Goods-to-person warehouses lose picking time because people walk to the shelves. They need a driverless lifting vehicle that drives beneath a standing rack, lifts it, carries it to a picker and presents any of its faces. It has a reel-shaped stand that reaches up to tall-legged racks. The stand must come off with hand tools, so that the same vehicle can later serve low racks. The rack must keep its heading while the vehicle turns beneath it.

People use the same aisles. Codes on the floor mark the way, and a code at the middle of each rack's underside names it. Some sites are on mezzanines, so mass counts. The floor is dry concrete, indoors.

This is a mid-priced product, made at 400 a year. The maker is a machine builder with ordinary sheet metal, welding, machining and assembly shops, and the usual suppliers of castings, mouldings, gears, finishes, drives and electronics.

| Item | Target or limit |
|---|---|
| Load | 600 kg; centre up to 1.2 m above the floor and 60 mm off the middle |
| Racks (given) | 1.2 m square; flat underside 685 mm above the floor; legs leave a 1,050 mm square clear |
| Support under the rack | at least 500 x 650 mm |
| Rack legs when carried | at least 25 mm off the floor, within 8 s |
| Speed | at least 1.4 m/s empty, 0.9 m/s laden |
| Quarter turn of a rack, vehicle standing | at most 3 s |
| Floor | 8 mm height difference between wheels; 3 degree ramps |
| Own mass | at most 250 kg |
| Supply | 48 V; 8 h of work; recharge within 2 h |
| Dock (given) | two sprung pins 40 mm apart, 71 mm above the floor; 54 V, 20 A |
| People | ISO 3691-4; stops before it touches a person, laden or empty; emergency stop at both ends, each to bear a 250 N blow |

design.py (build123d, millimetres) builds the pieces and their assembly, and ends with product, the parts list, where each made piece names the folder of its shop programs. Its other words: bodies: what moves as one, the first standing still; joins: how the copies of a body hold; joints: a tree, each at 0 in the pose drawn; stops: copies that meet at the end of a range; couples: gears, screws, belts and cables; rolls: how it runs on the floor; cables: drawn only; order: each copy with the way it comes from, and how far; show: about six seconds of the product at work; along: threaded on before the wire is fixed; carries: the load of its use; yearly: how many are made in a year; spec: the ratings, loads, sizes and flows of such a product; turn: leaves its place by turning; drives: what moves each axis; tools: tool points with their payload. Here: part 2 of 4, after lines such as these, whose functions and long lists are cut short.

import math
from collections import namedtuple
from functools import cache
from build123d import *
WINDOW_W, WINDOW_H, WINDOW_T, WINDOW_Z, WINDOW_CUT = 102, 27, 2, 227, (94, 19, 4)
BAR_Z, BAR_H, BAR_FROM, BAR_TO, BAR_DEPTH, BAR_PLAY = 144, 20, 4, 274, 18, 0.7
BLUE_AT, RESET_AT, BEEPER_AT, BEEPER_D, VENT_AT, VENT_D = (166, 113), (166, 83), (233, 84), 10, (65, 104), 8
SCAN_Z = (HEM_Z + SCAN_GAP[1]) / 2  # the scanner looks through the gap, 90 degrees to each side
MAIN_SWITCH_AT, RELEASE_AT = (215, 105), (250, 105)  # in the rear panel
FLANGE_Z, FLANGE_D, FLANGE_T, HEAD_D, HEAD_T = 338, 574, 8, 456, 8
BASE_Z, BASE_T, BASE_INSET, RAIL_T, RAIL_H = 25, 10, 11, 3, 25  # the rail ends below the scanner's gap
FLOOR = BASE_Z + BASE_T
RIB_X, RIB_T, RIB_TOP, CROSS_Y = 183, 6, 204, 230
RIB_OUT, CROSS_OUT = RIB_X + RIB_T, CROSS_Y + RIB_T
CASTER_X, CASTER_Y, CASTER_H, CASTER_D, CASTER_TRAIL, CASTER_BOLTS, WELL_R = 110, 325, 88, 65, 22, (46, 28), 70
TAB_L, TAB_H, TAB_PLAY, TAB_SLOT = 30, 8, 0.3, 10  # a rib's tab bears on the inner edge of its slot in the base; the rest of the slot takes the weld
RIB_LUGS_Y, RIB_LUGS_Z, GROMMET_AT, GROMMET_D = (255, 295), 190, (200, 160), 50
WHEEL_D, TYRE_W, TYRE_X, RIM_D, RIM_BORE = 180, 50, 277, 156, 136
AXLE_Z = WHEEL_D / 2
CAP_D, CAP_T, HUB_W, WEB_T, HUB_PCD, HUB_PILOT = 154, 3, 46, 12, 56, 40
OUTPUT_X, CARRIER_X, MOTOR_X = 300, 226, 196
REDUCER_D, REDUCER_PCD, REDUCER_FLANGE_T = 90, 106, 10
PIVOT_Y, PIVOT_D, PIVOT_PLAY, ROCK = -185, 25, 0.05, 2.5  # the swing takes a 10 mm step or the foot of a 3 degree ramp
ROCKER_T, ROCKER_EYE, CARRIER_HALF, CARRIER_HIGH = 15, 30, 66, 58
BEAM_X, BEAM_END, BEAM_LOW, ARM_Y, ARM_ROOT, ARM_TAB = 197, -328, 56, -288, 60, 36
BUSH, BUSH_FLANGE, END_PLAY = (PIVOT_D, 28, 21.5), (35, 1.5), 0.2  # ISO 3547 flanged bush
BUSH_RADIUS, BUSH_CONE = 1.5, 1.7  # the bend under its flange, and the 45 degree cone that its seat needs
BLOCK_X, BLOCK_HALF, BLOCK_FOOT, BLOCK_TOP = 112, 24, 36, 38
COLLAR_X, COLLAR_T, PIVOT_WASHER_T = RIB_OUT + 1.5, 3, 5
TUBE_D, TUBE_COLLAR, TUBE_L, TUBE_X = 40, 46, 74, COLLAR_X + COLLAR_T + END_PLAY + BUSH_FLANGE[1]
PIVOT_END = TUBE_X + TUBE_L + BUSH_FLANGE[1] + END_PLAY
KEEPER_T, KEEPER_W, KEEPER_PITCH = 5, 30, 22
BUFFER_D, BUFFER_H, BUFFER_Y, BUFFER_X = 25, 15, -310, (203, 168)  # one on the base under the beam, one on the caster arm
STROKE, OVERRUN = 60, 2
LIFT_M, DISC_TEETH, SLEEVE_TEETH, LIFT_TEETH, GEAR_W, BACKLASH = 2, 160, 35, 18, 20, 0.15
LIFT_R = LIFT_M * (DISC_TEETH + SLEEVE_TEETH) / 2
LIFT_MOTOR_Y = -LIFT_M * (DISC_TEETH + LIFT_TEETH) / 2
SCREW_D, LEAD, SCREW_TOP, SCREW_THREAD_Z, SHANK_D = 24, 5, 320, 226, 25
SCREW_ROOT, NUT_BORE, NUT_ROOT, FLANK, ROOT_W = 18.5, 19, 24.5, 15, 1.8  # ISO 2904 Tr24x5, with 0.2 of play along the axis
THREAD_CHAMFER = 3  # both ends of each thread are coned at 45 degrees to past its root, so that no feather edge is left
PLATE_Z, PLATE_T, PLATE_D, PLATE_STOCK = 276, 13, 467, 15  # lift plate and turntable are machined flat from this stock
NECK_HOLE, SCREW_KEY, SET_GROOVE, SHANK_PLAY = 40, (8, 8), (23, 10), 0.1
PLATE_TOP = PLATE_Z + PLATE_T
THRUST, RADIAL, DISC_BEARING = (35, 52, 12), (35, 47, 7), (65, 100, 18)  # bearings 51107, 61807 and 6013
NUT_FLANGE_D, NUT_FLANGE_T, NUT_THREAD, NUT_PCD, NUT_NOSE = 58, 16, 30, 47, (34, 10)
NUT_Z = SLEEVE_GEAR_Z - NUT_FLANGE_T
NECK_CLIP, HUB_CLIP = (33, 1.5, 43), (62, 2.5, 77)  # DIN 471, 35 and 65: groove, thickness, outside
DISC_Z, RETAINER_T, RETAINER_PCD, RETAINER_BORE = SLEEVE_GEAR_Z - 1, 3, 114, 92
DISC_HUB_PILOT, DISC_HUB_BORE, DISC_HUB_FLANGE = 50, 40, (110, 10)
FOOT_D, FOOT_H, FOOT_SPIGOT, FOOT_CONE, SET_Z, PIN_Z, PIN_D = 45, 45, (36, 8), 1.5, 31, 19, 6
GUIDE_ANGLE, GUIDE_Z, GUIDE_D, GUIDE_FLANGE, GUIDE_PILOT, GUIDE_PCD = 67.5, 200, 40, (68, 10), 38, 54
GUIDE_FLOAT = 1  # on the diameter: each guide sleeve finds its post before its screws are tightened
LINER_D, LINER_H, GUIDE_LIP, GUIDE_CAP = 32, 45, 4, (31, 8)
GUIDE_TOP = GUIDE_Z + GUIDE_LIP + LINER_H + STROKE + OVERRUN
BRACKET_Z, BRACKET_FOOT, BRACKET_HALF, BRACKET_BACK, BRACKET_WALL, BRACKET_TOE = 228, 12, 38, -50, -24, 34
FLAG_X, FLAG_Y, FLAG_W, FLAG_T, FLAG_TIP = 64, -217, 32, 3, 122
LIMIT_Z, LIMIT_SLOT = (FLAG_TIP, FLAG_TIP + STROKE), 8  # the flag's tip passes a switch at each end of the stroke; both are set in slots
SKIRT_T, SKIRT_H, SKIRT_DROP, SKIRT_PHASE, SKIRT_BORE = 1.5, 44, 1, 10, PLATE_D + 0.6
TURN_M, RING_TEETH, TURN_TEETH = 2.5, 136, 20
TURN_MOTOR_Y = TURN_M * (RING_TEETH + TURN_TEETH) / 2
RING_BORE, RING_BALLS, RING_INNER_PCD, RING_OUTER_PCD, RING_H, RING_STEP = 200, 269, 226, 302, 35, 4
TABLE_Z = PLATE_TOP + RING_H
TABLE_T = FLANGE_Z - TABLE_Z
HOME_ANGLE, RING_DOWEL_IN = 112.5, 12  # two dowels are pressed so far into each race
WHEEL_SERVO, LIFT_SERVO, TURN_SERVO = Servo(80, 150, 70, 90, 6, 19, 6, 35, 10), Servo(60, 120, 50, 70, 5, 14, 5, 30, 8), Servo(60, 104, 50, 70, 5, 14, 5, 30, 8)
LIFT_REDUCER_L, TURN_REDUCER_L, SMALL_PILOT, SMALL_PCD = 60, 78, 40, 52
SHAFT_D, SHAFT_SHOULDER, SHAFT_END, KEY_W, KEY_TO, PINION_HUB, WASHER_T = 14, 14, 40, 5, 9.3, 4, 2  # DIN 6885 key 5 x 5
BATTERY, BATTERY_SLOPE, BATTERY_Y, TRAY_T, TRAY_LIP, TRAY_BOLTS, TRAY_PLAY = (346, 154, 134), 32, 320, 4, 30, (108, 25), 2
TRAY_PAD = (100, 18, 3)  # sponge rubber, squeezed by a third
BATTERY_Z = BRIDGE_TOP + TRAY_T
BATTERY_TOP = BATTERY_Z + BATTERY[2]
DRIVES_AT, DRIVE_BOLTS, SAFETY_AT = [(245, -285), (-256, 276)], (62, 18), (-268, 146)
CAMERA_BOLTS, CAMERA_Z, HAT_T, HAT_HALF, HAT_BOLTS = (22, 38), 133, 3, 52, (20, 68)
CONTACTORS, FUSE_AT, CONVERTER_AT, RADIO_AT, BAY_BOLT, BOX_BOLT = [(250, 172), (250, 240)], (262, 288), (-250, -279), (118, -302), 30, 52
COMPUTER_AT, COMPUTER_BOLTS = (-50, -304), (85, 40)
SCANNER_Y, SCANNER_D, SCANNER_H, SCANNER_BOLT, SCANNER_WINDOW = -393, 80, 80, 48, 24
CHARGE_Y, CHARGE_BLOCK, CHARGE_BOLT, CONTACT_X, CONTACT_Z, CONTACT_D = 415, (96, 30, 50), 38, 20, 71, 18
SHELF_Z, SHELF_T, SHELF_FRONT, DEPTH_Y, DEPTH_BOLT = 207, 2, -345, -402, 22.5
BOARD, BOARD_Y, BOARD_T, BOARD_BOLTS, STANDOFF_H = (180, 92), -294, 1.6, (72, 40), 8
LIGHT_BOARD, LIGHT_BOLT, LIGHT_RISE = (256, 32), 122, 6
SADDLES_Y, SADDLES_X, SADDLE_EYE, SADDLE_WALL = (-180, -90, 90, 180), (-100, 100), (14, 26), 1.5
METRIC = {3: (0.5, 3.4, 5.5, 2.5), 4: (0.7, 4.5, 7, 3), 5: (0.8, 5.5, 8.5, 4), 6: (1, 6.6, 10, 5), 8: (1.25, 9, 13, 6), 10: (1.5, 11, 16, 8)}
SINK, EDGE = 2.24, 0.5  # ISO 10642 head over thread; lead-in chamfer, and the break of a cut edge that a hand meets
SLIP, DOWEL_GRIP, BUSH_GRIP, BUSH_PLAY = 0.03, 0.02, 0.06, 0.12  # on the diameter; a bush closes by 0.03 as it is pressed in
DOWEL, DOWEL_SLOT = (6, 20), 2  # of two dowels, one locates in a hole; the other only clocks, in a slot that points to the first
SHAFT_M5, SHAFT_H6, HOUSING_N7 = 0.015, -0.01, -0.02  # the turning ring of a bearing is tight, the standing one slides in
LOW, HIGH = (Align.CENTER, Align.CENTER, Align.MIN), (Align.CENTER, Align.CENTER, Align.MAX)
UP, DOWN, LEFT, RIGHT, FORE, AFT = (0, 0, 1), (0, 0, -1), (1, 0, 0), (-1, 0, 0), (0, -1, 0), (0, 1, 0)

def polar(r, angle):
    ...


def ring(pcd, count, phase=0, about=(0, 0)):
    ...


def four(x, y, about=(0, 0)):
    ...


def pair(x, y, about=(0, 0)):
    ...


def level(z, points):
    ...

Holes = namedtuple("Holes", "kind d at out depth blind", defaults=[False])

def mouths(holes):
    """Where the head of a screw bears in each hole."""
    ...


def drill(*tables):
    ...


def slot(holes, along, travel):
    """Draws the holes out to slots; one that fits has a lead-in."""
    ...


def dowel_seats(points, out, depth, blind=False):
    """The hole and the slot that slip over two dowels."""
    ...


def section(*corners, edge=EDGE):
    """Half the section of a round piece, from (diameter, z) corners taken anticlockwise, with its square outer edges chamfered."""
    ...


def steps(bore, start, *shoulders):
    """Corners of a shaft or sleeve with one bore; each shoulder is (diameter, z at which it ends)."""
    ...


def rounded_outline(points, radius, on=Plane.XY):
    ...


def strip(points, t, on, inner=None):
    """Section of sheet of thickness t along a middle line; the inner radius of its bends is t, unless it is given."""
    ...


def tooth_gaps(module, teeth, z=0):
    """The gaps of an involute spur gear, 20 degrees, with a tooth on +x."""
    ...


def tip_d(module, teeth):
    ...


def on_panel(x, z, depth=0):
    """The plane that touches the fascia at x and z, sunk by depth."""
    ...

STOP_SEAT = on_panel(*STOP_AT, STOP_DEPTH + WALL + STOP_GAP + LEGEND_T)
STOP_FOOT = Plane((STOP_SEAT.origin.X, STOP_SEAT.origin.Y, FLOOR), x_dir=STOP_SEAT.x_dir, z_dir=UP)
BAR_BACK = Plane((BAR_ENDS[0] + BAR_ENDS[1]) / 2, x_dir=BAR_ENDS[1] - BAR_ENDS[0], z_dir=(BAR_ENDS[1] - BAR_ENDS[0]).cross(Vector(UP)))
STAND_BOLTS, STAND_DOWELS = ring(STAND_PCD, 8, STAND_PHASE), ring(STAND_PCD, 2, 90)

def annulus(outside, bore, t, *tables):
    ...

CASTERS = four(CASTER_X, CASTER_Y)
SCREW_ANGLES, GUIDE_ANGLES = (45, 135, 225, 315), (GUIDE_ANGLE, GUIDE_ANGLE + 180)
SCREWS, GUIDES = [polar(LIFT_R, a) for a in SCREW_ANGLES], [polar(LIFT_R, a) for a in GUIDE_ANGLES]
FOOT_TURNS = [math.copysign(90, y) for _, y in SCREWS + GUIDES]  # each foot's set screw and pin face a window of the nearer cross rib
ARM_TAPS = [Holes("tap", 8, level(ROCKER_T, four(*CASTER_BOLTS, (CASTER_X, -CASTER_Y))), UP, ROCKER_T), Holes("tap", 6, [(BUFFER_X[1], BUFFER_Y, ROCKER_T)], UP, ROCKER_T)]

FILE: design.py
def make_caster_arm():
    (inner, front), *_, (outer, rear) = four(*(bolt + 12 for bolt in CASTER_BOLTS), (CASTER_X, -CASTER_Y))
    root = pair(0, ARM_ROOT / 2, (BEAM_X, ARM_Y))
    with BuildPart() as arm:
        with BuildSketch() as outline:
            Polygon((inner, front), (outer, front), *root, (outer - 20, root[1][1]), (inner, rear), align=None)
            fillet([v for v in outline.vertices() if v.X < BEAM_X], 10)
            with Locations((BEAM_X, ARM_Y)):
                Rectangle(ROCKER_T, ARM_TAB, align=(Align.MIN, Align.CENTER))
        extrude(amount=ROCKER_T, dir=UP)
        drill(*ARM_TAPS)
    return arm.part


TUBE_BORE = Holes("ream", BUSH[1], [(0, 0, TUBE_L)], UP, TUBE_L)


def make_rocker_tube():
    """Beam and carrier are welded against its collar. Its mouths are coned, so that the flanges of the ISO 3547 bushes lie flat on its ends."""
    outside = steps(BUSH[1] + 2 * BUSH_CONE, 0, (TUBE_D, BEAM_X + ROCKER_T - TUBE_X), (TUBE_COLLAR, CARRIER_X - TUBE_X), (TUBE_D, TUBE_L))
    with BuildPart() as tube:
        revolve(section(*outside, (BUSH[1], TUBE_L - BUSH_CONE), (BUSH[1], BUSH_CONE)))
    return tube.part


def make_carrier_bush():
    bore, outside, length = BUSH
    with BuildPart() as bush:
        revolve(section(*steps(bore, BUSH_FLANGE[1] - length, (outside, 0), BUSH_FLANGE), edge=0.3))
        fillet(bush.edges().filter_by_position(Axis.Z, -0.1, 0.1).sort_by(SortBy.RADIUS)[0], BUSH_RADIUS)
    return bush.part


PIVOT_L, COLLAR_Z = PIVOT_END - BLOCK_X, COLLAR_X - BLOCK_X
PIVOT_TAPS = [Holes("tap", 6, [(0, 0, 0)], DOWN, 14, True), Holes("tap", 8, [(0, 0, PIVOT_L)], UP, 18, True)]
PIVOT_WASHER_HOLE = Holes("clear", 8, [(0, 0, PIVOT_WASHER_T)], UP, PIVOT_WASHER_T)


def make_pivot_pin():
    d = PIVOT_D - PIVOT_PLAY
    with BuildPart() as pin:
        revolve(section(*steps(0, 0, (d, COLLAR_Z), (BUSH_FLANGE[0], COLLAR_Z + COLLAR_T), (d, PIVOT_L))))
        drill(*PIVOT_TAPS)
    return pin.part


def make_pivot_washer():
    """With it off, the whole rocker comes out sideways."""
    with BuildPart() as washer:
        Cylinder(BUSH_FLANGE[0] / 2, PIVOT_WASHER_T, align=LOW)
        drill(PIVOT_WASHER_HOLE)
    return washer.part


BLOCK_SEAT = Holes("ream", PIVOT_D, [(0, 0, ROCKER_T)], UP, ROCKER_T)
BLOCK_TAP = Holes("tap", 6, [(0, KEEPER_PITCH, ROCKER_T)], UP, ROCKER_T)


def make_pivot_block():
    """The pin's inner seat; its tab stands in a slot of the base plate."""
    sole = FLOOR - AXLE_Z
    half = [(BLOCK_FOOT / 2, sole), (BLOCK_HALF, -10), (BLOCK_HALF, 10), (BLOCK_HALF / 2, BLOCK_TOP)]
    with BuildPart() as block:
        with BuildSketch() as outline:
            Polygon(*half, *[(-x, y) for x, y in half[::-1]], align=None)
            fillet([v for v in outline.vertices() if v.Y > sole], 8)
            with Locations((0, sole)):
                Rectangle(TAB_L, 2 * TAB_H)
        extrude(amount=ROCKER_T, dir=UP)
        drill(BLOCK_SEAT, BLOCK_TAP)
    return block.part


KEEPER_HOLES = Holes("clear", 6, [(0, y, KEEPER_T) for y in (0, -KEEPER_PITCH)], UP, KEEPER_T)


def make_pin_keeper():
    with BuildPart() as keeper:
        with BuildSketch():
            with Locations((0, -KEEPER_PITCH / 2)):
                SlotCenterToCenter(KEEPER_PITCH, KEEPER_W, rotation=90)
        extrude(amount=KEEPER_T)
        drill(KEEPER_HOLES)
    return keeper.part


def make_buffer():
    with BuildPart() as buffer:
        revolve(section((0, -BUFFER_H), (0.8 * BUFFER_D, -BUFFER_H), (BUFFER_D, 0), (6, 0), (6, 10), (0, 10), edge=0))
    return buffer.part


# ================================================================ bought motors and reducers
def servo_holes(s):
    return Holes("clear", s.screw, level(-s.flange, ring(s.pcd, 4, 45)), DOWN, s.flange)


def servo_sockets(s):
    """Power with brake, and encoder, on the +y side."""
    return [(0, s.frame / 2 + 10, 50 - s.length), (0, s.frame / 2 + 10, 14 - s.length)]


def rotor_steps(s, play=0):
    """Encoder magnet, brake disc, rear bearing, magnet drum, front bearing."""
    tail, drum = 12 - s.length, s.frame / 2
    return steps(0, tail - play, (10 + play, tail + 14 - play), (drum + 8 + play, tail + 20 + play), (s.shaft + play / 10, tail + 36 - play), (drum + play, play - 18), (s.shaft + play / 10, 3 if play else s.reach))


def servo_case(s):
    with BuildPart() as case:
        with BuildSketch(Plane.XY.offset(-s.flange)):
            RectangleRounded(s.frame, s.frame, 4)
        extrude(amount=s.flange)
        for low, high, shrink in ((62 - s.length, -s.flange, 0), (26 - s.length, 62 - s.length, 2), (-s.length, 26 - s.length, 5)):  # stator, brake, encoder cap
            with BuildSketch(Plane.XY.offset(low)):
                Rectangle(s.frame - shrink, s.frame - shrink)
                with Locations(*four(s.frame / 2, s.frame / 2)):
                    RectangleRounded(s.frame * 0.4, s.frame * 0.4, s.screw, mode=Mode.SUBTRACT)
            extrude(amount=high - low)
        Cylinder(s.pilot / 2, 3, align=LOW)
        for x, y, z in servo_sockets(s):
            with Locations((x, y - 7, z)):
                Box(20, 14, 16)
        revolve(section(*rotor_steps(s, 0.5), edge=0), mode=Mode.SUBTRACT)
        drill(servo_holes(s))
    return case.part


def servo_rotor(s):
    with BuildPart() as rotor:
        revolve(section(*rotor_steps(s), edge=0))
        with Locations((s.shaft / 2, 0, 8)):
            Box(s.key - 1, s.key, s.reach - 8, align=LOW)
    return rotor.part


def adapter_taps(s):
    return Holes("tap", s.screw, level(0, ring(s.pcd, 4, 45)), DOWN, 12)


def reducer_input(s):
    """Clamp hub and sun; z = 0 is the motor's face."""
    with BuildPart() as sun:
        revolve(section((s.shaft, 5), (s.shaft + 14, 5), (s.shaft + 14, s.reach + 3), (12, s.reach + 3), (12, s.reach + 11), (0, s.reach + 11), (0, s.reach + 0.5), (s.shaft, s.reach + 0.5), edge=0))
        with Locations((s.shaft / 2, 0, 5)):
            Box(s.key - 0.8, s.key, s.reach - 4.5, align=LOW, mode=Mode.SUBTRACT)
    return sun.part


def reducer_room(s, carrier, carrier_end, neck, end):
    """What a reducer's case leaves free for the motor's pilot, the input and the planet carrier."""
    return section(*steps(0, 0, (s.pilot, 3.5), (s.shaft + 14.1, s.reach + 3.5), (carrier + 0.1, carrier_end + 0.05), (neck + 0.1, end)), edge=0)


WHEEL_FLANGE_Z, WHEEL_OUTPUT_Z = CARRIER_X - MOTOR_X, OUTPUT_X - MOTOR_X
WHEEL_REDUCER_HOLES = Holes("clear", 6, level(WHEEL_FLANGE_Z - REDUCER_FLANGE_T, ring(REDUCER_PCD, 6)), DOWN, REDUCER_FLANGE_T)
WHEEL_OUTPUT_TAPS = Holes("tap", 8, level(WHEEL_OUTPUT_Z, ring(HUB_PCD, 6)), UP, 16)


def make_wheel_reducer():
    s, end = WHEEL_SERVO, WHEEL_OUTPUT_Z - 3
    with BuildPart() as case:
        with BuildSketch():
            RectangleRounded(s.frame, s.frame, 4)
        extrude(amount=WHEEL_FLANGE_Z - REDUCER_FLANGE_T)
        revolve(section(*steps(0, WHEEL_FLANGE_Z - REDUCER_FLANGE_T, (REDUCER_PCD + 14, WHEEL_FLANGE_Z), (REDUCER_D, end))))
        revolve(reducer_room(s, 78, end - 12, 72, end), mode=Mode.SUBTRACT)
        drill(WHEEL_REDUCER_HOLES, adapter_taps(s))
    return case.part


def planet_carrier(s, *shoulders):
    with BuildPart() as output:
        revolve(section((13, s.reach + 3.55), *steps(0, s.reach + 3.55, *shoulders)[1:], (0, s.reach + 11.5), (13, s.reach + 11.5), edge=0))
    return output.part


def make_wheel_output():
    with BuildPart() as output:
        add(planet_carrier(WHEEL_SERVO, (78, WHEEL_OUTPUT_Z - 15), (72, WHEEL_OUTPUT_Z), (HUB_PILOT - 0.02, WHEEL_OUTPUT_Z + 8)))
        chamfer(output.edges().group_by(Axis.Z)[-1], EDGE)
        drill(WHEEL_OUTPUT_TAPS)
    return output.part


def face_taps(length):
    return Holes("tap", 5, level(length, ring(SMALL_PCD, 4, 45)), UP, 12)


def shaft_tap(length):
    return Holes("tap", 5, [(0, 0, length + SHAFT_END - 0.5)], UP, 14)


def small_reducer(s, length):
    with BuildPart() as case:
        with BuildSketch():
            RectangleRounded(s.frame, s.frame, 4)
        extrude(amount=18)
        revolve(section(*steps(0, 17, (s.frame - 0.5, length), (SMALL_PILOT - 0.02, length + 3))))
        revolve(reducer_room(s, 42, length - 14, 17, length + 3), mode=Mode.SUBTRACT)
        drill(face_taps(length), adapter_taps(s))
    return case.part


def small_output(s, length):
    with BuildPart() as output:
        add(planet_carrier(s, (42, length - 14), (17, length + SHAFT_SHOULDER), (SHAFT_D - 0.02, length + SHAFT_END - 0.5)))
        chamfer(output.edges().group_by(Axis.Z)[-1], EDGE)
        with Locations((SHAFT_D / 2 - 0.5, 0, length + SHAFT_SHOULDER + 3)):
            Box(KEY_W, KEY_W - 0.02, 20, align=LOW)
        drill(shaft_tap(length))
    return output.part


# ================================================================ lift
SHANK_Z = FLOOR - FOOT_SPIGOT[1] // 2
SCREW_L, GUIDE_L, THREAD_FROM, RELIEF = SCREW_TOP - SHANK_Z, GUIDE_TOP - SHANK_Z, SCREW_THREAD_Z - SHANK_Z, (SCREW_D - 2 * THREAD_CHAMFER, 10)
SHANK_PIN_HOLE = Holes("plain", PIN_D, [(SHANK_D / 2, 0, FLOOR + PIN_Z - SHANK_Z)], LEFT, SHANK_D)
FOOT_PIN_HOLE = Holes("plain", PIN_D, [(FOOT_D / 2, 0, PIN_Z)], LEFT, FOOT_D)
FOOT_SET_TAP = Holes("tap", 8, [(FOOT_D / 2, 0, SET_Z)], LEFT, (FOOT_D - SHANK_D) / 2 + 1)
FOOT_BORE = Holes("ream", SHANK_D, [(0, 0, FOOT_H)], UP, FOOT_H + FOOT_SPIGOT[1])
SET_GROOVE_Z, SHANK_L = FLOOR + SET_Z - SET_GROOVE[1] / 2 - SHANK_Z, FLOOR + FOOT_H - FOOT_CONE - SHANK_Z
SCREW_KEY_HOLE = Holes("plain", SCREW_KEY[0], [(0, 0, SCREW_L)], UP, SCREW_KEY[1] + 4, True)
GUIDE_SHOULDER = GUIDE_Z - 3 * OVERRUN - SHANK_Z  # the sleeves never reach it
GUIDE_POST_TAP = Holes("tap", 8, [(0, 0, GUIDE_L)], UP, 16, True)
GUIDE_CAP_HOLE = Holes("sunk", 8, [(0, 0, GUIDE_CAP[1])], UP, GUIDE_CAP[1])


def thread_turn(root, crest):
    """One turn of the right-handed groove of a trapezoidal thread; its middle starts on +x at z = 0."""
    depth = (crest - root) / 2 + math.copysign(0.5, crest - root)
    wide = ROOT_W / 2 + abs(depth) * math.tan(math.radians(FLANK))
    with BuildPart() as turn:
        with BuildLine() as path:
            Helix(LEAD, LEAD, root / 2)
        with BuildSketch(Plane.XZ):
            Polygon((root / 2, -ROOT_W / 2), (root / 2 + depth, -wide), (root / 2 + depth, wide), (root / 2, ROOT_W / 2), align=None)
        sweep(path=path.line, is_frenet=True)
    return turn.part


def seat_cone(shank, body):
    """Corners of the 90 degree cone by which a screw or a post stands in its foot."""
    return [(d, SHANK_L + (d - SHANK_D) / 2) for d in (shank, body)]


def screw_blank():
    """The shoulder under the thread is the lift's lower stop: the nut lands on it, and no bearing carries the blow."""
    shank, body = SHANK_D - SHANK_PLAY, SHANK_D + 2 * FOOT_CONE
    neck = steps(0, SHANK_L, (body, THREAD_FROM - RELIEF[1]), (RELIEF[0], THREAD_FROM))[2:-1]
    crest = [(SCREW_D, THREAD_FROM + THREAD_CHAMFER), (SCREW_D, SCREW_L - THREAD_CHAMFER)]
    with BuildPart() as blank:
        revolve(section((0, 0), (SHANK_D - 4, 0), (shank, 4), *seat_cone(shank, body), *neck, *crest, (RELIEF[0], SCREW_L), (0, SCREW_L)))
        revolve(section(*steps(SET_GROOVE[0], SET_GROOVE_Z, (SHANK_D + 2, SET_GROOVE_Z + SET_GROOVE[1])), edge=0), mode=Mode.SUBTRACT)
    return blank.part


def make_lift_screw():
    """It is turned by the socket in its head until its corner of the lift is level, and then locked by the set screw in its foot."""
    groove = thread_turn(SCREW_ROOT, SCREW_D)
    with BuildPart() as screw:
        add(screw_blank())
        drill(SCREW_KEY_HOLE)
        with BuildSketch(Plane.XY.offset(SCREW_L)):
            RegularPolygon(SCREW_KEY[0] / 2 + 0.05, 6, major_radius=False)
        extrude(amount=-SCREW_KEY[1], mode=Mode.SUBTRACT)
        for z in range(THREAD_FROM - LEAD, SCREW_L + LEAD, LEAD):
            add(Pos(0, 0, z) * groove, mode=Mode.SUBTRACT, clean=False)
    return screw.part


def make_guide_post():
    with BuildPart() as post:
        above = steps(0, SHANK_L, (LINER_D, GUIDE_SHOULDER), (SHANK_D, GUIDE_L))[2:]
        revolve(section((0, 0), (SHANK_D - SLIP, 0), *seat_cone(SHANK_D - SLIP, LINER_D), *above))
        drill(SHANK_PIN_HOLE, GUIDE_POST_TAP)
    return post.part


def foot_blank():
    with BuildPart() as blank:
        revolve(section(*steps(0, -FOOT_SPIGOT[1], (FOOT_SPIGOT[0], 0), (FOOT_D, FOOT_H))))
    return blank.part


def make_post_foot():
    with BuildPart() as foot:
        add(foot_blank())
        drill(FOOT_PIN_HOLE, FOOT_SET_TAP, FOOT_BORE)
        with Locations((0, 0, FOOT_H)):
            Cone(SHANK_D / 2, SHANK_D / 2 + FOOT_CONE, FOOT_CONE, align=HIGH, mode=Mode.SUBTRACT)
    return foot.part


def make_guide_cap():
    """The lift's upper stop; it bears the drive's peak force."""
    with BuildPart() as cap:
        Cylinder(GUIDE_CAP[0] / 2, GUIDE_CAP[1], align=LOW)
        drill(GUIDE_CAP_HOLE)
    return cap.part


GUIDE_SLEEVE_TAPS = Holes("tap", 6, level(PLATE_Z - GUIDE_Z, ring(GUIDE_PCD, 3)), UP, GUIDE_FLANGE[1])


def make_guide_sleeve():
    face, lip = PLATE_Z - GUIDE_Z, SHANK_D + 2
    with BuildPart() as sleeve:
        outside = steps(LINER_D, 0, (GUIDE_D, face - GUIDE_FLANGE[1]), (GUIDE_FLANGE[0], face), (GUIDE_PILOT, face + 6))[1:]
        revolve(section((lip, 0), *outside, (LINER_D, GUIDE_LIP), (lip, GUIDE_LIP)))
        drill(GUIDE_SLEEVE_TAPS)
    return sleeve.part


def make_guide_liner():
    with BuildPart() as liner:
        revolve(section(*steps(SHANK_D + BUSH_PLAY, 0, (LINER_D + BUSH_GRIP, LINER_H))))
    return liner.part


NUT_HOLES = Holes("clear", 5, level(0, ring(NUT_PCD, 3)), DOWN, NUT_FLANGE_T)
# Grease goes in at the flange, straight to the thread. Gears, thrust bearings and guide posts are brushed with it, with the covers off and the lift up.
AT_NIPPLE = Plane((*polar(NUT_FLANGE_D / 2, 60), NUT_FLANGE_T / 2), z_dir=(*polar(1, 60), 0))
NUT_GREASE_HOLES = [Holes(kind, d, [tuple(AT_NIPPLE.origin)], tuple(AT_NIPPLE.z_dir), depth, kind == "tap") for kind, d, depth in (("tap", 6, 8), ("plain", 3, 21))]
CLIP_PLAY = 0.2  # the lift frame rests on the thrust bearings; the circlips only keep the sleeves in
NUT_GROOVE, NUT_PHASE = PLATE_TOP + CLIP_PLAY - NUT_Z, (SCREW_THREAD_Z + LEAD / 2 - NUT_Z) % LEAD


def nut_blank():
    neck, top, bore, mouth = RADIAL[0] + SHAFT_M5, NUT_GROOVE + 5, SCREW_D + 2, NUT_BORE + 2 * THREAD_CHAMFER
    outside = steps(mouth, -NUT_NOSE[1], (NUT_NOSE[0], 0), (NUT_FLANGE_D, NUT_FLANGE_T), (neck, top))[:-1]
    crest = [(NUT_BORE, NUT_THREAD - THREAD_CHAMFER), (NUT_BORE, THREAD_CHAMFER - NUT_NOSE[1])]
    with BuildPart() as blank:
        revolve(section(*outside, (bore, top), (bore, NUT_THREAD + (bore - mouth) / 2), *crest))
        revolve(section(*steps(NECK_CLIP[0], NUT_GROOVE, (neck + 2, NUT_GROOVE + NECK_CLIP[1] + 0.1)), edge=0), mode=Mode.SUBTRACT)
    return blank.part


def make_nut_sleeve():
    groove = thread_turn(NUT_ROOT, NUT_BORE)
    with BuildPart() as nut:
        add(nut_blank())
        drill(NUT_HOLES, *NUT_GREASE_HOLES)
        for z in range(-NUT_NOSE[1] - 2 * LEAD, NUT_THREAD + LEAD, LEAD):
            add(Pos(0, 0, z + NUT_PHASE) * groove, mode=Mode.SUBTRACT, clean=False)
    return nut.part


SLEEVE_GEAR_TAPS = Holes("tap", 5, level(0, ring(NUT_PCD, 3)), DOWN, 12, True)  # blind, so that the thrust bearing has a whole face


def make_sleeve_gear():
    with BuildPart() as gear:
        revolve(section(*steps(RADIAL[0] + SHAFT_M5 + SLIP, 0, (tip_d(LIFT_M, SLEEVE_TEETH), GEAR_W))))
        extrude(tooth_gaps(LIFT_M, SLEEVE_TEETH), GEAR_W, dir=UP, mode=Mode.SUBTRACT)
        drill(SLEEVE_GEAR_TAPS)
    return gear.part


DISC_SEAT = Holes("ream", DISC_BEARING[1] + HOUSING_N7, [(0, 0, 0)], DOWN, DISC_BEARING[2], True)
DISC_TAPS = Holes("tap", 5, level(0, ring(RETAINER_PCD, 6, 30)), DOWN, GEAR_W)
DISC_TOOLING = Holes("clear", 6, level(0, ring(270, 6, 30)), DOWN, GEAR_W)  # it is screwed down through these for boring and hobbing
RETAINER_HOLES = Holes("clear", 5, DISC_TAPS.at, DOWN, RETAINER_T)


def disc_blank(outside):
    with BuildSketch() as blank:
        Circle(outside / 2)
        Circle(RETAINER_BORE / 2, mode=Mode.SUBTRACT)
        with PolarLocations(104, 6):
            Circle(38, mode=Mode.SUBTRACT)
    return blank.sketch


def make_toothed_disc():
    with BuildPart() as disc:
        with BuildSketch():
            add(disc_blank(tip_d(LIFT_M, DISC_TEETH)))
            add(tooth_gaps(LIFT_M, DISC_TEETH), mode=Mode.SUBTRACT)
        extrude(amount=GEAR_W, dir=UP)
        drill(DISC_SEAT, DISC_TAPS, DISC_TOOLING)
    return disc.part


def make_retainer():
    return annulus(RETAINER_PCD + 18, RETAINER_BORE, RETAINER_T, RETAINER_HOLES)


# The hub's z = 0 is the underside of its bearing.
HUB_FACE = PLATE_Z - DISC_Z
DISC_HUB_BOLTS = four(*polar(47, 30))
DISC_HUB_TAPS = Holes("tap", 6, level(HUB_FACE, DISC_HUB_BOLTS), UP, DISC_HUB_FLANGE[1])


def make_disc_hub():
    bore, _, width = DISC_BEARING
    with BuildPart() as hub:
        revolve(section(*steps(DISC_HUB_BORE, -7.5, (bore + SHAFT_H6, width), (bore + 9, HUB_FACE - DISC_HUB_FLANGE[1]), (DISC_HUB_FLANGE[0], HUB_FACE), (DISC_HUB_PILOT - SLIP, HUB_FACE + 6))))
        revolve(section(*steps(HUB_CLIP[0], -HUB_CLIP[1] - 0.15, (bore + 2, 0)), edge=0), mode=Mode.SUBTRACT)
        drill(DISC_HUB_TAPS)
    return hub.part


PINION_W = SHAFT_END - SHAFT_SHOULDER


def pinion(module, teeth):
    """Teeth from z = 0, then a short hub."""
    # The radii that hob and broach leave in the roots and the keyway are left off
    with BuildPart() as gear:
        revolve(section(*steps(SHAFT_D, 0, (tip_d(module, teeth), PINION_W - PINION_HUB), (26, PINION_W))))
        extrude(tooth_gaps(module, teeth), PINION_W - PINION_HUB, dir=UP, mode=Mode.SUBTRACT)
        Box(KEY_TO, KEY_W, PINION_W, align=(Align.MIN, Align.CENTER, Align.MIN), mode=Mode.SUBTRACT)
    return gear.part


def make_lift_pinion():
    return pinion(LIFT_M, LIFT_TEETH)


def make_turn_pinion():
    return pinion(TURN_M, TURN_TEETH)


def make_end_washer():
    return annulus(22, METRIC[5][1], WASHER_T)


BRACKET_H, BRACKET_MID = PLATE_Z - BRACKET_Z, (BRACKET_BACK + BRACKET_WALL) / 2
BRACKET_BOLTS, BRACKET_DOWELS = pair(26, 0, (0, BRACKET_MID)), pair(10, 0, (0, BRACKET_MID))
BRACKET_REDUCER_HOLES = Holes("cbore", 5, level(BRACKET_FOOT, ring(SMALL_PCD, 4, 45)), UP, BRACKET_FOOT)
BRACKET_DOWEL_HOLE, BRACKET_DOWEL_SLOT = dowel_seats(level(BRACKET_H, BRACKET_DOWELS), UP, 10, True)
BRACKET_HOLES = [
    Holes("ream", SMALL_PILOT, [(0, 0, BRACKET_FOOT)], UP, BRACKET_FOOT),
    BRACKET_REDUCER_HOLES,
    Holes("tap", 8, level(BRACKET_H, BRACKET_BOLTS), UP, 20, True),
    BRACKET_DOWEL_HOLE,
]


def bracket_outline():
    return rounded_outline([(-BRACKET_HALF, BRACKET_BACK), (BRACKET_HALF, BRACKET_BACK), (BRACKET_HALF, BRACKET_TOE), (-BRACKET_HALF, BRACKET_TOE)], 5)


def make_motor_bracket():
    with BuildPart() as bracket:
        extrude(bracket_outline(), BRACKET_H)
        with Locations((0, BRACKET_WALL, BRACKET_FOOT)):
            Box(100, 100, BRACKET_H, align=(Align.CENTER, Align.MIN, Align.MIN), mode=Mode.SUBTRACT)
        drill(*BRACKET_HOLES)
        slot(BRACKET_DOWEL_SLOT, LEFT, DOWEL_SLOT)
    return bracket.part


FLAG_BOLTS = pair(8, 0, (FLAG_X, FLAG_Y + 17))
FLAG_HOLES = Holes("clear", 5, level(-FLAG_T, FLAG_BOLTS), DOWN, FLAG_T)


def make_switch_flag():
    y = FLAG_Y + FLAG_T / 2
    with BuildPart() as flag:
        extrude(strip([(y, FLAG_TIP - PLATE_Z), (y, -FLAG_T / 2), (y + 25, -FLAG_T / 2)], FLAG_T, Plane.YZ.offset(FLAG_X)), FLAG_W / 2, both=True)
        drill(FLAG_HOLES)
    return flag.part


def rim_taps(z):
    """For the screws of a skirt."""
    return [Holes("tap", 4, [(*polar(PLATE_D / 2, a), z)], (*polar(1, a), 0), 9, True) for a in range(SKIRT_PHASE, 360, 90)]


def moved(points, y):
    return [(p[0], p[1] + y) for p in points]


SKIRT_BOLT = 6  # below the top of the plate that carries it
RING_DOWELS = ring(RING_INNER_PCD, 2, 0)
PLATE_DOWEL_HOLE, PLATE_DOWEL_SLOT = dowel_seats(level(PLATE_T, RING_DOWELS), UP, PLATE_T)
PLATE_HUB_HOLES = Holes("clear", 6, level(PLATE_T, DISC_HUB_BOLTS), UP, PLATE_T)
PLATE_BRACKET_HOLES = Holes("clear", 8, level(PLATE_T, moved(BRACKET_BOLTS, LIFT_MOTOR_Y)), UP, PLATE_T)
PLATE_REDUCER_HOLES = Holes("cbore", 5, level(PLATE_T, ring(SMALL_PCD, 4, 45, (0, TURN_MOTOR_Y))), UP, PLATE_T)
PLATE_GUIDE_HOLES = Holes("plain", 6 + GUIDE_FLOAT, level(PLATE_T, [p for a, at in zip(GUIDE_ANGLES, GUIDES) for p in ring(GUIDE_PCD, 3, a, at)]), UP, PLATE_T)

PLATE_HOLES = [
    Holes("ream", RADIAL[1], level(PLATE_T, SCREWS), UP, RADIAL[2], True),
    Holes("ream", DISC_HUB_PILOT, [(0, 0, PLATE_T)], UP, PLATE_T),
    Holes("ream", SMALL_PILOT, [(0, TURN_MOTOR_Y, PLATE_T)], UP, PLATE_T),
    Holes("ream", DOWEL[0] - DOWEL_GRIP, level(PLATE_T, moved(BRACKET_DOWELS, LIFT_MOTOR_Y)), UP, PLATE_T),
    PLATE_DOWEL_HOLE,
    Holes("plain", 12.5, [(*polar(LIFT_R, HOME_ANGLE), PLATE_T)], UP, PLATE_T),
    PLATE_HUB_HOLES,
    PLATE_BRACKET_HOLES,
    PLATE_REDUCER_HOLES,
    PLATE_GUIDE_HOLES,
    Holes("tap", 8, level(PLATE_T, ring(RING_INNER_PCD, 12, 15)), UP, PLATE_T),
    Holes("tap", 5, level(PLATE_T, FLAG_BOLTS + four(*CAMERA_BOLTS)), UP, PLATE_T),
]
PLATE_RIM_TAPS = rim_taps(PLATE_T - SKIRT_BOLT)


def make_lift_plate():
    with BuildPart() as plate:
        with BuildSketch():
            Circle(PLATE_D / 2)
            with Locations(*SCREWS):
                Circle(NECK_HOLE / 2, mode=Mode.SUBTRACT)
            with Locations(*GUIDES):
                Circle((GUIDE_PILOT + GUIDE_FLOAT) / 2, mode=Mode.SUBTRACT)
            for a in (0, 180):
                SlotArc(Edge.make_circle(176, start_angle=a - 18, end_angle=a + 18), 64, mode=Mode.SUBTRACT)
        extrude(amount=PLATE_T)
        drill(*PLATE_HOLES, *PLATE_RIM_TAPS)
        slot(PLATE_DOWEL_SLOT, LEFT, DOWEL_SLOT)
    return plate.part


SKIRT_HOLE_Z = SKIRT_H + SKIRT_DROP - SKIRT_BOLT  # its edge stays below the plate's top, so that it bears no load
SKIRT_HOLES = [Holes("clear", 4, [(*polar(SKIRT_BORE / 2 + SKIRT_T, a), SKIRT_HOLE_Z)], (*polar(1, a), 0), 2 * SKIRT_T) for a in range(SKIRT_PHASE, 360, 90)]


def make_skirt():
    return annulus(SKIRT_BORE + 2 * SKIRT_T, SKIRT_BORE, SKIRT_H, *SKIRT_HOLES)


# ================================================================ turntable
RING_INNER_HOLES = Holes("cbore", 8, level(RING_H - RING_STEP, ring(RING_INNER_PCD, 12, 15)), UP, RING_H - RING_STEP)
RING_OUTER_TAPS = Holes("tap", 8, level(RING_H, ring(RING_OUTER_PCD, 12, 15)), UP, 20)
TABLE_DOWELS = ring(RING_OUTER_PCD, 2, 0)


def make_slewing_race():
    """The inner ring; the row of balls is drawn as a rib on it."""
    with BuildPart() as race:
        revolve(section(*steps(RING_BORE, 0, (RING_BALLS - 1, 12), (RING_BALLS + 8, 23), (RING_BALLS - 1, RING_H - RING_STEP))))
        drill(RING_INNER_HOLES, Holes("ream", DOWEL[0] - DOWEL_GRIP, level(0, RING_DOWELS), DOWN, RING_DOWEL_IN + 3, True))
    return race.part


def make_slewing_gear():
    with BuildPart() as gear:
        with BuildSketch(Plane.XY.offset(RING_STEP)):
            Circle(tip_d(TURN_M, RING_TEETH) / 2)
            add(tooth_gaps(TURN_M, RING_TEETH), mode=Mode.SUBTRACT)
        extrude(amount=22, dir=UP)
        with Locations((0, 0, RING_STEP)):
            Cylinder(RING_OUTER_PCD / 2 + 12, RING_H - RING_STEP, align=LOW)
        revolve(section(*steps(0, 0, (RING_BALLS + 1, 11.97), (RING_BALLS + 8.06, 23.03), (RING_BALLS + 1, RING_H)), edge=0), mode=Mode.SUBTRACT)
        drill(RING_OUTER_TAPS, Holes("ream", DOWEL[0] - DOWEL_GRIP, level(RING_H, TABLE_DOWELS), UP, RING_DOWEL_IN + 3, True))
    return gear.part


TABLE_RING_HOLES = Holes("sunk", 8, level(TABLE_T, ring(RING_OUTER_PCD, 12, 15)), UP, TABLE_T)
TABLE_DOWEL_HOLE, TABLE_DOWEL_SLOT = dowel_seats(level(0, TABLE_DOWELS), DOWN, TABLE_T)
TABLE_STAND_SEATS = Holes("ream", 8 - DOWEL_GRIP, level(TABLE_T, STAND_DOWELS), UP, TABLE_T)
TABLE_HOLES = [
    TABLE_RING_HOLES,
    Holes("tap", 10, level(TABLE_T, STAND_BOLTS), UP, TABLE_T),
    TABLE_DOWEL_HOLE,
    TABLE_STAND_SEATS,
]
TABLE_RIM_TAPS = rim_taps(TABLE_T - SKIRT_BOLT)
HOME_MARK = 16  # the home switch sees this hole


def make_turntable():
    with BuildPart() as table:
        with BuildSketch():
            Circle(PLATE_D / 2)
            Circle((RING_BALLS + 1) / 2, mode=Mode.SUBTRACT)
            with Locations(polar(LIFT_R, HOME_ANGLE)):
                Circle(HOME_MARK / 2, mode=Mode.SUBTRACT)
        extrude(amount=TABLE_T)
        drill(*TABLE_HOLES, *TABLE_RIM_TAPS)
        slot(TABLE_DOWEL_SLOT, LEFT, DOWEL_SLOT)
    return table.part


# ================================================================ mounts for the electrics
TRAY_HALF = (BATTERY[0] / 2 + TRAY_PLAY + TRAY_T / 2, BATTERY[1] / 2 + TRAY_PLAY + TRAY_T / 2)
TRAY_HOLES = Holes("sunk", 4, level(TRAY_T, four(*TRAY_BOLTS)), UP, TRAY_T)


def make_battery_tray():
    channel = lambda half: [(-half, TRAY_LIP), (-half, TRAY_T / 2), (half, TRAY_T / 2), (half, TRAY_LIP)]
    with BuildPart() as tray:
        extrude(strip(channel(TRAY_HALF[1]), TRAY_T, Plane.YZ), TRAY_HALF[0] - 15, both=True)
        extrude(strip(channel(TRAY_HALF[0]), TRAY_T, Plane.XZ), TRAY_HALF[1] - 15, both=True)
        with BuildSketch():
            RectangleRounded(170, 80, 15)
        extrude(amount=TRAY_T, mode=Mode.SUBTRACT)
        drill(TRAY_HOLES)
    return tray.part


def make_tray_pad():
    with BuildPart() as pad:
        Box(*TRAY_PAD, align=LOW)
    return pad.part


LUG_Y, LUG_HALF = sum(RIB_LUGS_Y) / 2, (RIB_LUGS_Y[1] - RIB_LUGS_Y[0]) / 2
CLAMP_HOLES = Holes("clear", 6, [(RIB_OUT + TRAY_T, y, RIB_LUGS_Z) for y in (-LUG_HALF, LUG_HALF)], LEFT, TRAY_T)


def make_battery_clamp():
    """It is pushed down on the battery in its slots, and then tightened."""
    x, z = RIB_OUT + TRAY_T / 2, BATTERY_TOP + TRAY_T / 2
    with BuildPart() as clamp:
        extrude(strip([(x, RIB_LUGS_Z - 13), (x, z), (BATTERY[0] / 2 - 20, z)], TRAY_T, Plane.XZ), LUG_HALF + 10, both=True)
        slot(CLAMP_HOLES, UP, 6)
    return clamp.part


HAT_FOOT_HOLES = Holes("clear", 5, level(HAT_T, four(*HAT_BOLTS)), UP, HAT_T)
HAT_NUT_HOLES = Holes("plain", 6.4, level(CAMERA_Z - FLOOR, four(*CAMERA_BOLTS)), UP, HAT_T)


def make_camera_bracket():
    half = [(HAT_HALF, CAMERA_Z - FLOOR - HAT_T / 2), (HAT_HALF, HAT_T / 2), (HAT_BOLTS[1] + 9, HAT_T / 2)]
    with BuildPart() as hat:
        extrude(strip([*[(-y, z) for y, z in half[::-1]], *half], HAT_T, Plane.YZ), 36, both=True)
        with BuildSketch(Plane.XY.offset(CAMERA_Z - FLOOR)):
            RectangleRounded(56, 56, 6)
        extrude(amount=-HAT_T, mode=Mode.SUBTRACT)
        drill(HAT_FOOT_HOLES, HAT_NUT_HOLES)
    return hat.part


BOARD_POSTS = four(*BOARD_BOLTS) + pair(0, BOARD_BOLTS[1])
SHELF_RIB_HOLES = [Holes("clear", 6, [(side * (RIB_OUT + SHELF_T), -y, RIB_LUGS_Z - SHELF_Z) for y in RIB_LUGS_Y], (side, 0, 0), SHELF_T) for side in (-1, 1)]
SHELF_CAMERA_HOLES = Holes("clear", 3, [(x, DEPTH_Y + SHELF_T, WINDOW_Z - SHELF_Z) for x in (-DEPTH_BOLT, DEPTH_BOLT)], AFT, SHELF_T)
SHELF_POST_HOLES = Holes("plain", 4.2, level(SHELF_T, moved(BOARD_POSTS, BOARD_Y)), UP, SHELF_T)


def make_shelf():
    x, z, drop, lug, tongue = RIB_OUT + SHELF_T / 2, SHELF_T / 2, RIB_LUGS_Z - 10 - SHELF_Z, -LUG_Y - LUG_HALF - 10, 36
    with BuildPart() as shelf:
        extrude(strip([(-x, drop), (-x, z), (x, z), (x, drop)], SHELF_T, Plane.XZ.offset(LUG_Y)), LUG_HALF + 10, both=True)
        extrude(strip([(lug, z), (DEPTH_Y + z, z), (DEPTH_Y + z, WINDOW_Z + 10 - SHELF_Z)], SHELF_T, Plane.YZ), tongue, both=True)
        with BuildSketch():
            Polygon((-150, lug), (-100, SHELF_FRONT), (100, SHELF_FRONT), (150, lug), align=None)
        extrude(amount=SHELF_T)
        drill(*SHELF_RIB_HOLES, SHELF_CAMERA_HOLES, SHELF_POST_HOLES)
    return shelf.part


BOARD_HOLES = Holes("plain", 3.2, level(BOARD_T, BOARD_POSTS), UP, BOARD_T)


# Keyed sockets on the board's edges, each with its place along that edge.
BOARD_LEFT = {"drives": 12, "low limit": -8, "high limit": -20, "button": -32}
BOARD_RIGHT = {"home": 31, "safety": 14, "supply": -4, "computer": -24}
BOARD_FRONT, LIGHT_SOCKET, PLUG_Z = {"left light": 50, "right light": -50}, 30, BOARD_T + 2.5


def make_control_board():
    with BuildPart() as board:
        Box(*BOARD, BOARD_T, align=LOW)
        drill(BOARD_HOLES)
    return board.part


CHARGE_BOLT_HOLES = Holes("plain", 9.2, level(CHARGE_BLOCK[2], pair(CHARGE_BOLT, 0)), UP, CHARGE_BLOCK[2])
CHARGE_STUD_HOLES = Holes("plain", 8.2, [(x, CHARGE_BLOCK[1] / 2, CONTACT_Z - FLOOR) for x in (-CONTACT_X, CONTACT_X)], AFT, CHARGE_BLOCK[1])
CONTACT_HEAD, CONTACT_L, CONTACT_THREAD = 10, CHARGE_BLOCK[1] + 17, 21


def make_charge_block():
    with BuildPart() as block:
        Box(*CHARGE_BLOCK, align=LOW)
        drill(CHARGE_BOLT_HOLES, CHARGE_STUD_HOLES)
    return block.part


def make_charge_contact():
    with BuildPart() as contact:
        revolve(section(*steps(0, -CONTACT_L, (8, 0), (CONTACT_D, CONTACT_HEAD))))
    return contact.part


# ================================================================ bought electrics
EAR_T = 3


def boxed_unit(size, ears, bolts, sockets=(), fins=0):
    """A case on a foot plate. sockets: points on its top; fins: how many grooves are cut between them along each long side."""
    with BuildPart() as unit:
        with BuildSketch():
            RectangleRounded(*ears, 4)
        extrude(amount=EAR_T)
        with BuildSketch():
            RectangleRounded(*size[:2], 4)
            if fins:
                with GridLocations(size[0] / (fins + 1), size[1], fins, 2):
                    Rectangle(5, 10, mode=Mode.SUBTRACT)
        extrude(amount=size[2])
        with Locations(*level(size[2], sockets)):
            Box(14, 14, SOCKET_H, align=LOW)
        drill(Holes("clear", 5, level(EAR_T, bolts), UP, EAR_T))
    return unit.part


SOCKET_H = 6
DRIVE, DRIVE_SOCKETS = (110, 56, 84), [(x, y) for y in (-12, 12) for x in range(-44, 45, 22)]
COMPUTER, COMPUTER_SOCKETS = (150, 100, 42), [(x, y) for y in (-30, 0, 30) for x in (-55, 55)]
BOX, BOX_SOCKETS = (56, 90, 36), [(0, -30), (0, 30)]
CONTACTOR, CONTACTOR_SOCKETS = (46, 46, 52), [(0, -15), (0, 15), (-15, 0)]
FUSE, FUSE_SOCKETS = (46, 24, 22), [(-14, 0), (14, 0)]
BATTERY_SOCKETS, INLET_Z = [(x, -56) for x in (-105, -75, -45, -15, 105)], 190
SAFETY, SAFETY_SOCKETS = (64, 90, 110), [(x, y) for x in (20, -2) for y in range(-20, 29, 12)]
SPEED_SOCKETS = [(SAFETY[0] / 2 + SOCKET_H, -32, z) for z in (80, 98)]  # for the wheels' encoders, in its inner side
LUG_T, LUG_L = 1.2, 20


def make_servo_drive():
    return boxed_unit(DRIVE, (2 * DRIVE_BOLTS[0] + 14, DRIVE[1]), four(*DRIVE_BOLTS), DRIVE_SOCKETS, 9)


def make_computer():
    return boxed_unit(COMPUTER, (2 * COMPUTER_BOLTS[0] + 14, COMPUTER[1]), four(*COMPUTER_BOLTS), COMPUTER_SOCKETS, 12)


def make_small_box():
    return boxed_unit(BOX, (BOX[0], 2 * BOX_BOLT + 14), pair(0, BOX_BOLT), BOX_SOCKETS)


def make_contactor():
    return boxed_unit(CONTACTOR, (2 * BAY_BOLT + 14, 30), pair(BAY_BOLT, 0), CONTACTOR_SOCKETS)


def make_safety_controller():
    with BuildPart() as controller:
        add(boxed_unit(SAFETY, (40, 2 * BOX_BOLT + 14), pair(0, BOX_BOLT), SAFETY_SOCKETS))
        with Locations(*[Plane(p, z_dir=LEFT) for p in SPEED_SOCKETS]):
            Box(14, 14, SOCKET_H, align=HIGH)
    return controller.part


def make_fuse():
    return boxed_unit(FUSE, (2 * BAY_BOLT + 14, FUSE[1]), pair(BAY_BOLT, 0), FUSE_SOCKETS)


def make_battery():
    with BuildPart() as pack:
        Box(*BATTERY, align=LOW)
        chamfer(pack.edges().group_by(Axis.Z)[-1].sort_by(Axis.Y)[-1], BATTERY_SLOPE)
        fillet(pack.edges(), 6)
        with Locations(*level(BATTERY[2], BATTERY_SOCKETS)):
            Box(18, 18, SOCKET_H, align=LOW)
        with Locations((0, (BATTERY[1] + SOCKET_H) / 2, INLET_Z - BATTERY_Z)):
            Box(2 * CONTACT_X + 16, SOCKET_H, 18)  # the charge inlet
        extrude(strip([(-25, BATTERY[2] - 1), (-25, BATTERY[2] + 24), (55, BATTERY[2] + 24), (55, BATTERY[2] - 1)], 6, Plane.XZ.offset(28)), 7, both=True)
    return pack.part


CAMERA_HOLES = Holes("clear", 5, level(EAR_T, four(*CAMERA_BOLTS)), UP, EAR_T)


def make_code_camera():
    with BuildPart() as camera:
        with BuildSketch():
            RectangleRounded(58, 90, 6)
        extrude(amount=EAR_T)
        with BuildSketch():
            RectangleRounded(54, 54, 8)
        extrude(amount=30)
        revolve(section((0, 30), (52, 30), (52, 38), (40, 38), (36, 33), (22, 33), (22, 42), (0, 42), edge=0))  # ring light and lens
        drill(CAMERA_HOLES)
    return camera.part


def make_scanner():
    with BuildPart() as scanner:
        with BuildSketch():
            RectangleRounded(2 * SCANNER_BOLT + 14, 24, 4)
        extrude(amount=EAR_T)
        low, high = (SCAN_Z - FLOOR + side * SCANNER_WINDOW / 2 for side in (-1, 1))
        revolve(section((0, 0), (SCANNER_D, 0), (SCANNER_D, low), (62, low), (72, high), (SCANNER_D, high), (SCANNER_D, SCANNER_H), (0, SCANNER_H), edge=0))
        drill(Holes("clear", 5, level(EAR_T, pair(SCANNER_BOLT, 0)), UP, EAR_T))
    return scanner.part


DEPTH_TAPS = Holes("tap", 3, level(0, pair(DEPTH_BOLT, 0)), DOWN, 6)


def make_depth_camera():
    with BuildPart() as camera:
        with BuildSketch():
            SlotOverall(90, 25)
        extrude(amount=23)
        with Locations((-30, 0, 23), (0, 0, 23), (30, 0, 23)):
            Hole(5, 1)
        drill(DEPTH_TAPS)
    return camera.part


def round_part(*corners, edge=0):
    with BuildPart() as part:
        revolve(section(*corners, edge=edge))
    return part.part


def make_grommet():
    """Wide enough to pass the motors' plugs."""
    return round_part(*steps(GROMMET_D - 8, -2, (GROMMET_D + 8, 0), (GROMMET_D, RIB_T), (GROMMET_D + 3, RIB_T + 2)))


def make_cable_saddle():
    """It clips on the edge of a rib, at z = 0, and leads cables along y."""
    with BuildPart() as saddle:
        with BuildSketch(Plane.XZ):
            with Locations((0, 2 * SADDLE_WALL + SADDLE_EYE[1] / 2)):
                RectangleRounded(*(size + 2 * SADDLE_WALL for size in SADDLE_EYE), 3)
                RectangleRounded(*SADDLE_EYE, 1.5, mode=Mode.SUBTRACT)
            with Locations((0, 2 * SADDLE_WALL)):
                Rectangle(RIB_T + 2 * SADDLE_WALL, 13, align=(Align.CENTER, Align.MAX))
            Rectangle(RIB_T, 13, align=(Align.CENTER, Align.MAX), mode=Mode.SUBTRACT)
        extrude(amount=5, both=True)
    return saddle.part


def make_ring_lug():
    with BuildPart() as lug:
        with BuildSketch():
            Circle(7.5)
            Rectangle(11, 6, align=(Align.MIN, Align.CENTER))
            Circle(4.2, mode=Mode.SUBTRACT)
        extrude(amount=LUG_T)
        with Locations(Plane((10, 0, LUG_T / 2), z_dir=LEFT)):
            Cylinder(3.2, LUG_L - 10, align=LOW)
    return lug.part


def make_stop_button():
    return round_part((0, -28), (21, -28), (21, -12), (22, -12), (22, 0), (28, 0), (28, 5), (18, 5), (18, 10), (31, 10), (31, 17), (24, 21), (0, 22))


def make_push_button():
    return round_part((0, -24), (14, -24), (14, -14), (16, -14), (16, 0), (19, 0), (18, 2), (13, 2), (13, 3), (0, 3))


KEY_SWITCH_L = 28


def make_key_switch():
    """It is drawn at RUN, the only place where its key comes out."""
    with BuildPart() as lock:
        revolve(section(*steps(0, -KEY_SWITCH_L, (14, -14), (16, 0), (20, 3), (13, 5)), edge=0))
        with Locations((0, 0, 5)):
            Box(1.6, 7, 15, align=HIGH, mode=Mode.SUBTRACT)
    return lock.part


SWITCH_L, SWITCH_THREAD, SWITCH_GAP = 62, 57, 2


def make_antenna():
    return round_part((0, 0), (28, 0), (28, 6), (11, 10), (9, 50), (0, 52))


def make_inductive_switch():
    return round_part(*steps(0, -SWITCH_L, (10, -SWITCH_THREAD), (12, 0)))


# ================================================================ standard parts
@cache
def screw(d, length, head="cap"):
    """ISO 4762 cap, ISO 10642 countersunk or ISO 7380 button screw."""
    _, _, cap, key = METRIC[d]
    tip = [(0, -length), (0.8 * d, -length), (d, 0.1 * d - length)]
    with BuildPart() as part:
        if head == "cap":
            revolve(section(*tip, (d, 0), (cap, 0), (cap, 0.9 * d), (0.9 * cap, d), (0, d), edge=0))
        elif head == "sunk":
            revolve(section(*tip, (d, (1 - SINK) * d / 2), (SINK * d, 0), (0, 0), edge=0))
        else:
            crown = 1.9 * d if d < 6 else 1.75 * d
            revolve(section(*tip, (d, 0), (crown, 0), (crown, 0.08 * d), (0.9 * crown, 0.22 * d), (0.8 * d, 0.55 * d), (0, 0.55 * d), edge=0))
        with BuildSketch(Plane.XY.offset({"cap": d, "sunk": 0, "button": 0.55 * d}[head])):
            RegularPolygon((key if head == "cap" else 0.62 * d) / 2, 6, major_radius=False)
        extrude(amount=-(0.55 if head == "cap" else 0.35) * d, mode=Mode.SUBTRACT)
    return part.part


@cache
def nut(d, across, height):
    with BuildPart() as part:
        with BuildSketch():
            RegularPolygon(across / 2, 6, major_radius=False)
        extrude(amount=height)
        lead = 0.06 * across
        revolve(section((d, 0), (across, 0), (1.16 * across, lead), (1.16 * across, height - lead), (across, height), (d, height), edge=0), mode=Mode.INTERSECT)
    return part.part


def make_set_screw():
    with BuildPart() as grub:
        revolve(section((0, -10), (5, -10), (8, -8.5), (8, 0), (0, 0), edge=0))
        with BuildSketch():
            RegularPolygon(2, 6, major_radius=False)
        extrude(amount=-4, mode=Mode.SUBTRACT)
    return grub.part


def make_grease_nipple():
    with BuildPart() as nipple:
        with BuildSketch():
            RegularPolygon(3.5, 6, major_radius=False)
        extrude(amount=3)
        Cylinder(3, 5, align=HIGH)
        revolve(section((0, 1.5), (5, 3), (0, 3), edge=0), mode=Mode.SUBTRACT)
    return nipple.part


def make_clinch_nut():
    return round_part(*steps(5, -0.9, (6.4, 0), (8.7, 2)))


@cache
def dowel(d, length):
    return round_part(*steps(0, 0, (d, length)), edge=0.1 * d)


def bearing_ring(size, outer):
    """A ring of a deep-groove ball bearing; the balls and seals count to the outer one."""
    bore, outside, width = size
    inner, land = bore + 0.3 * (outside - bore), outside - 0.3 * (outside - bore)
    if outer:
        return round_part((inner + 0.04, 0.3), (land, 0.3), (land, 0), (outside, 0), (outside, width), (land, width), (land, width - 0.3), (inner + 0.04, width - 0.3), edge=0.6)
    return round_part((bore, 0.6), (bore + 1.2, 0), (inner, 0), (inner, width), (bore + 1.2, width), (bore, width - 0.6))


def thrust_washer(upper):
    """A washer of a thrust ball bearing; the row of balls is drawn as a rib on the shaft washer."""
    bore, outside, height = THRUST
    inner, outer, t = bore + 5, outside - 4, 3.5
    if upper:
        return round_part((bore + 2, height - t), (inner, height - t), (inner, height - t + 1), (outer, height - t + 1), (outer, height - t), (outside, height - t), (outside, height), (bore + 2, height))
    return round_part((bore, 0), (outside, 0), (outside, t), (outer - 0.04, t), (outer - 0.04, height - t + 1), (inner + 0.04, height - t + 1), (inner + 0.04, t), (bore, t))


def circlip(size):
    groove, t, outside = size
    with BuildPart() as clip:
        add(annulus(outside, groove, t))
        Box(outside, 5, t, align=(Align.MIN, Align.CENTER, Align.MIN), mode=Mode.SUBTRACT)
    return clip.part


# ================================================================ places
def facing(origin, out, x=None):
    return Plane(origin, x_dir=x, z_dir=out).location


def outward(x):
    return facing((x, 0, AXLE_Z), LEFT, AFT)


def both_hands(x, t, z=0):
    """A plate that stands lengthwise from x to x + t, and its twin on the right."""
    return [facing((at, 0, z), LEFT, AFT) for at in (x, -x - t)]


def screwed(places, holes, fastener):
    return [place * mouth * fastener for place in places for mouth in mouths(holes)]


SIDES = ENDS = [Rot(0, 0, 0), Rot(0, 0, 180)]
FLIP = Rot(180, 0, 0)
AT_BASE, AT_PLATE, AT_TABLE, AT_FLANGE = Pos(0, 0, BASE_Z), Pos(0, 0, PLATE_Z), Pos(0, 0, TABLE_Z), Pos(0, 0, FLANGE_Z)
AT_CROSS_RIBS = [facing((0, y, 0), FORE, LEFT) for y in (CROSS_OUT, -CROSS_Y)]
AT_CASTERS = [Pos(x, y) for x, y in CASTERS]
AT_MOTORS, AT_WHEELS = [s * outward(MOTOR_X) for s in SIDES], [s * outward(TYRE_X) for s in SIDES]
AT_PIVOTS = [Pos(0, PIVOT_Y) * s for s in SIDES]
AT_BLOCKS, AT_PIVOT_ENDS = ([at * outward(x) for at in AT_PIVOTS] for x in (BLOCK_X, PIVOT_END))
AT_KEEPERS = [at * FLIP for at in AT_BLOCKS]
AT_FEET = [Pos(x, y, FLOOR) * Rot(0, 0, turn) for (x, y), turn in zip(SCREWS + GUIDES, FOOT_TURNS)]
AT_SCREWS, AT_GUIDES = ([Rot(0, 0, a) * Pos(LIFT_R, 0) for a in angles] for angles in (SCREW_ANGLES, GUIDE_ANGLES))
AT_BRACKET = Pos(0, LIFT_MOTOR_Y, BRACKET_Z)
AT_LIFT_OUTPUT, AT_TURN_OUTPUT = AT_BRACKET * Pos(0, 0, -LIFT_REDUCER_L), Pos(0, TURN_MOTOR_Y, PLATE_Z - TURN_REDUCER_L) * Rot(0, 0, 180 / TURN_TEETH)
AT_LIFT_MOTOR, AT_TURN_MOTOR = AT_LIFT_OUTPUT * Rot(0, 0, -90), Pos(0, TURN_MOTOR_Y, PLATE_Z - TURN_REDUCER_L) * Rot(0, 0, 90)
AT_SHAFT_ENDS = [AT_LIFT_OUTPUT * Pos(0, 0, LIFT_REDUCER_L + SHAFT_END), AT_TURN_OUTPUT * Pos(0, 0, TURN_REDUCER_L + SHAFT_END)]
AT_SKIRTS = [Pos(0, 0, z - SKIRT_DROP - SKIRT_H) for z in (PLATE_TOP, FLANGE_Z)]
AT_BARS = [Pos(0, 0, BAR_Z) * Rot(0, turn, 0) for turn in (0, 180)]
AT_LIGHT_BOARDS = [bar * BAR_BACK.location * Rot(0, 0, turn) * Pos(0, LIGHT_RISE, -BOARD_T) for bar, turn in zip(AT_BARS, (0, 180))]
AT_STOPS, AT_STOP_FEET = ([e * plane.location for e in ENDS] for plane in (STOP_SEAT, STOP_FOOT))
AT_BUTTONS = [on_panel(*BLUE_AT).location, on_panel(*RESET_AT).location, *[ENDS[1] * on_panel(*at).location for at in (MAIN_SWITCH_AT, RELEASE_AT)]]
AT_SWITCHES = [*[facing((FLAG_X, FLAG_Y - SWITCH_GAP, z), AFT) for z in LIMIT_Z], Pos(*polar(LIFT_R, HOME_ANGLE), TABLE_Z - SWITCH_GAP)]
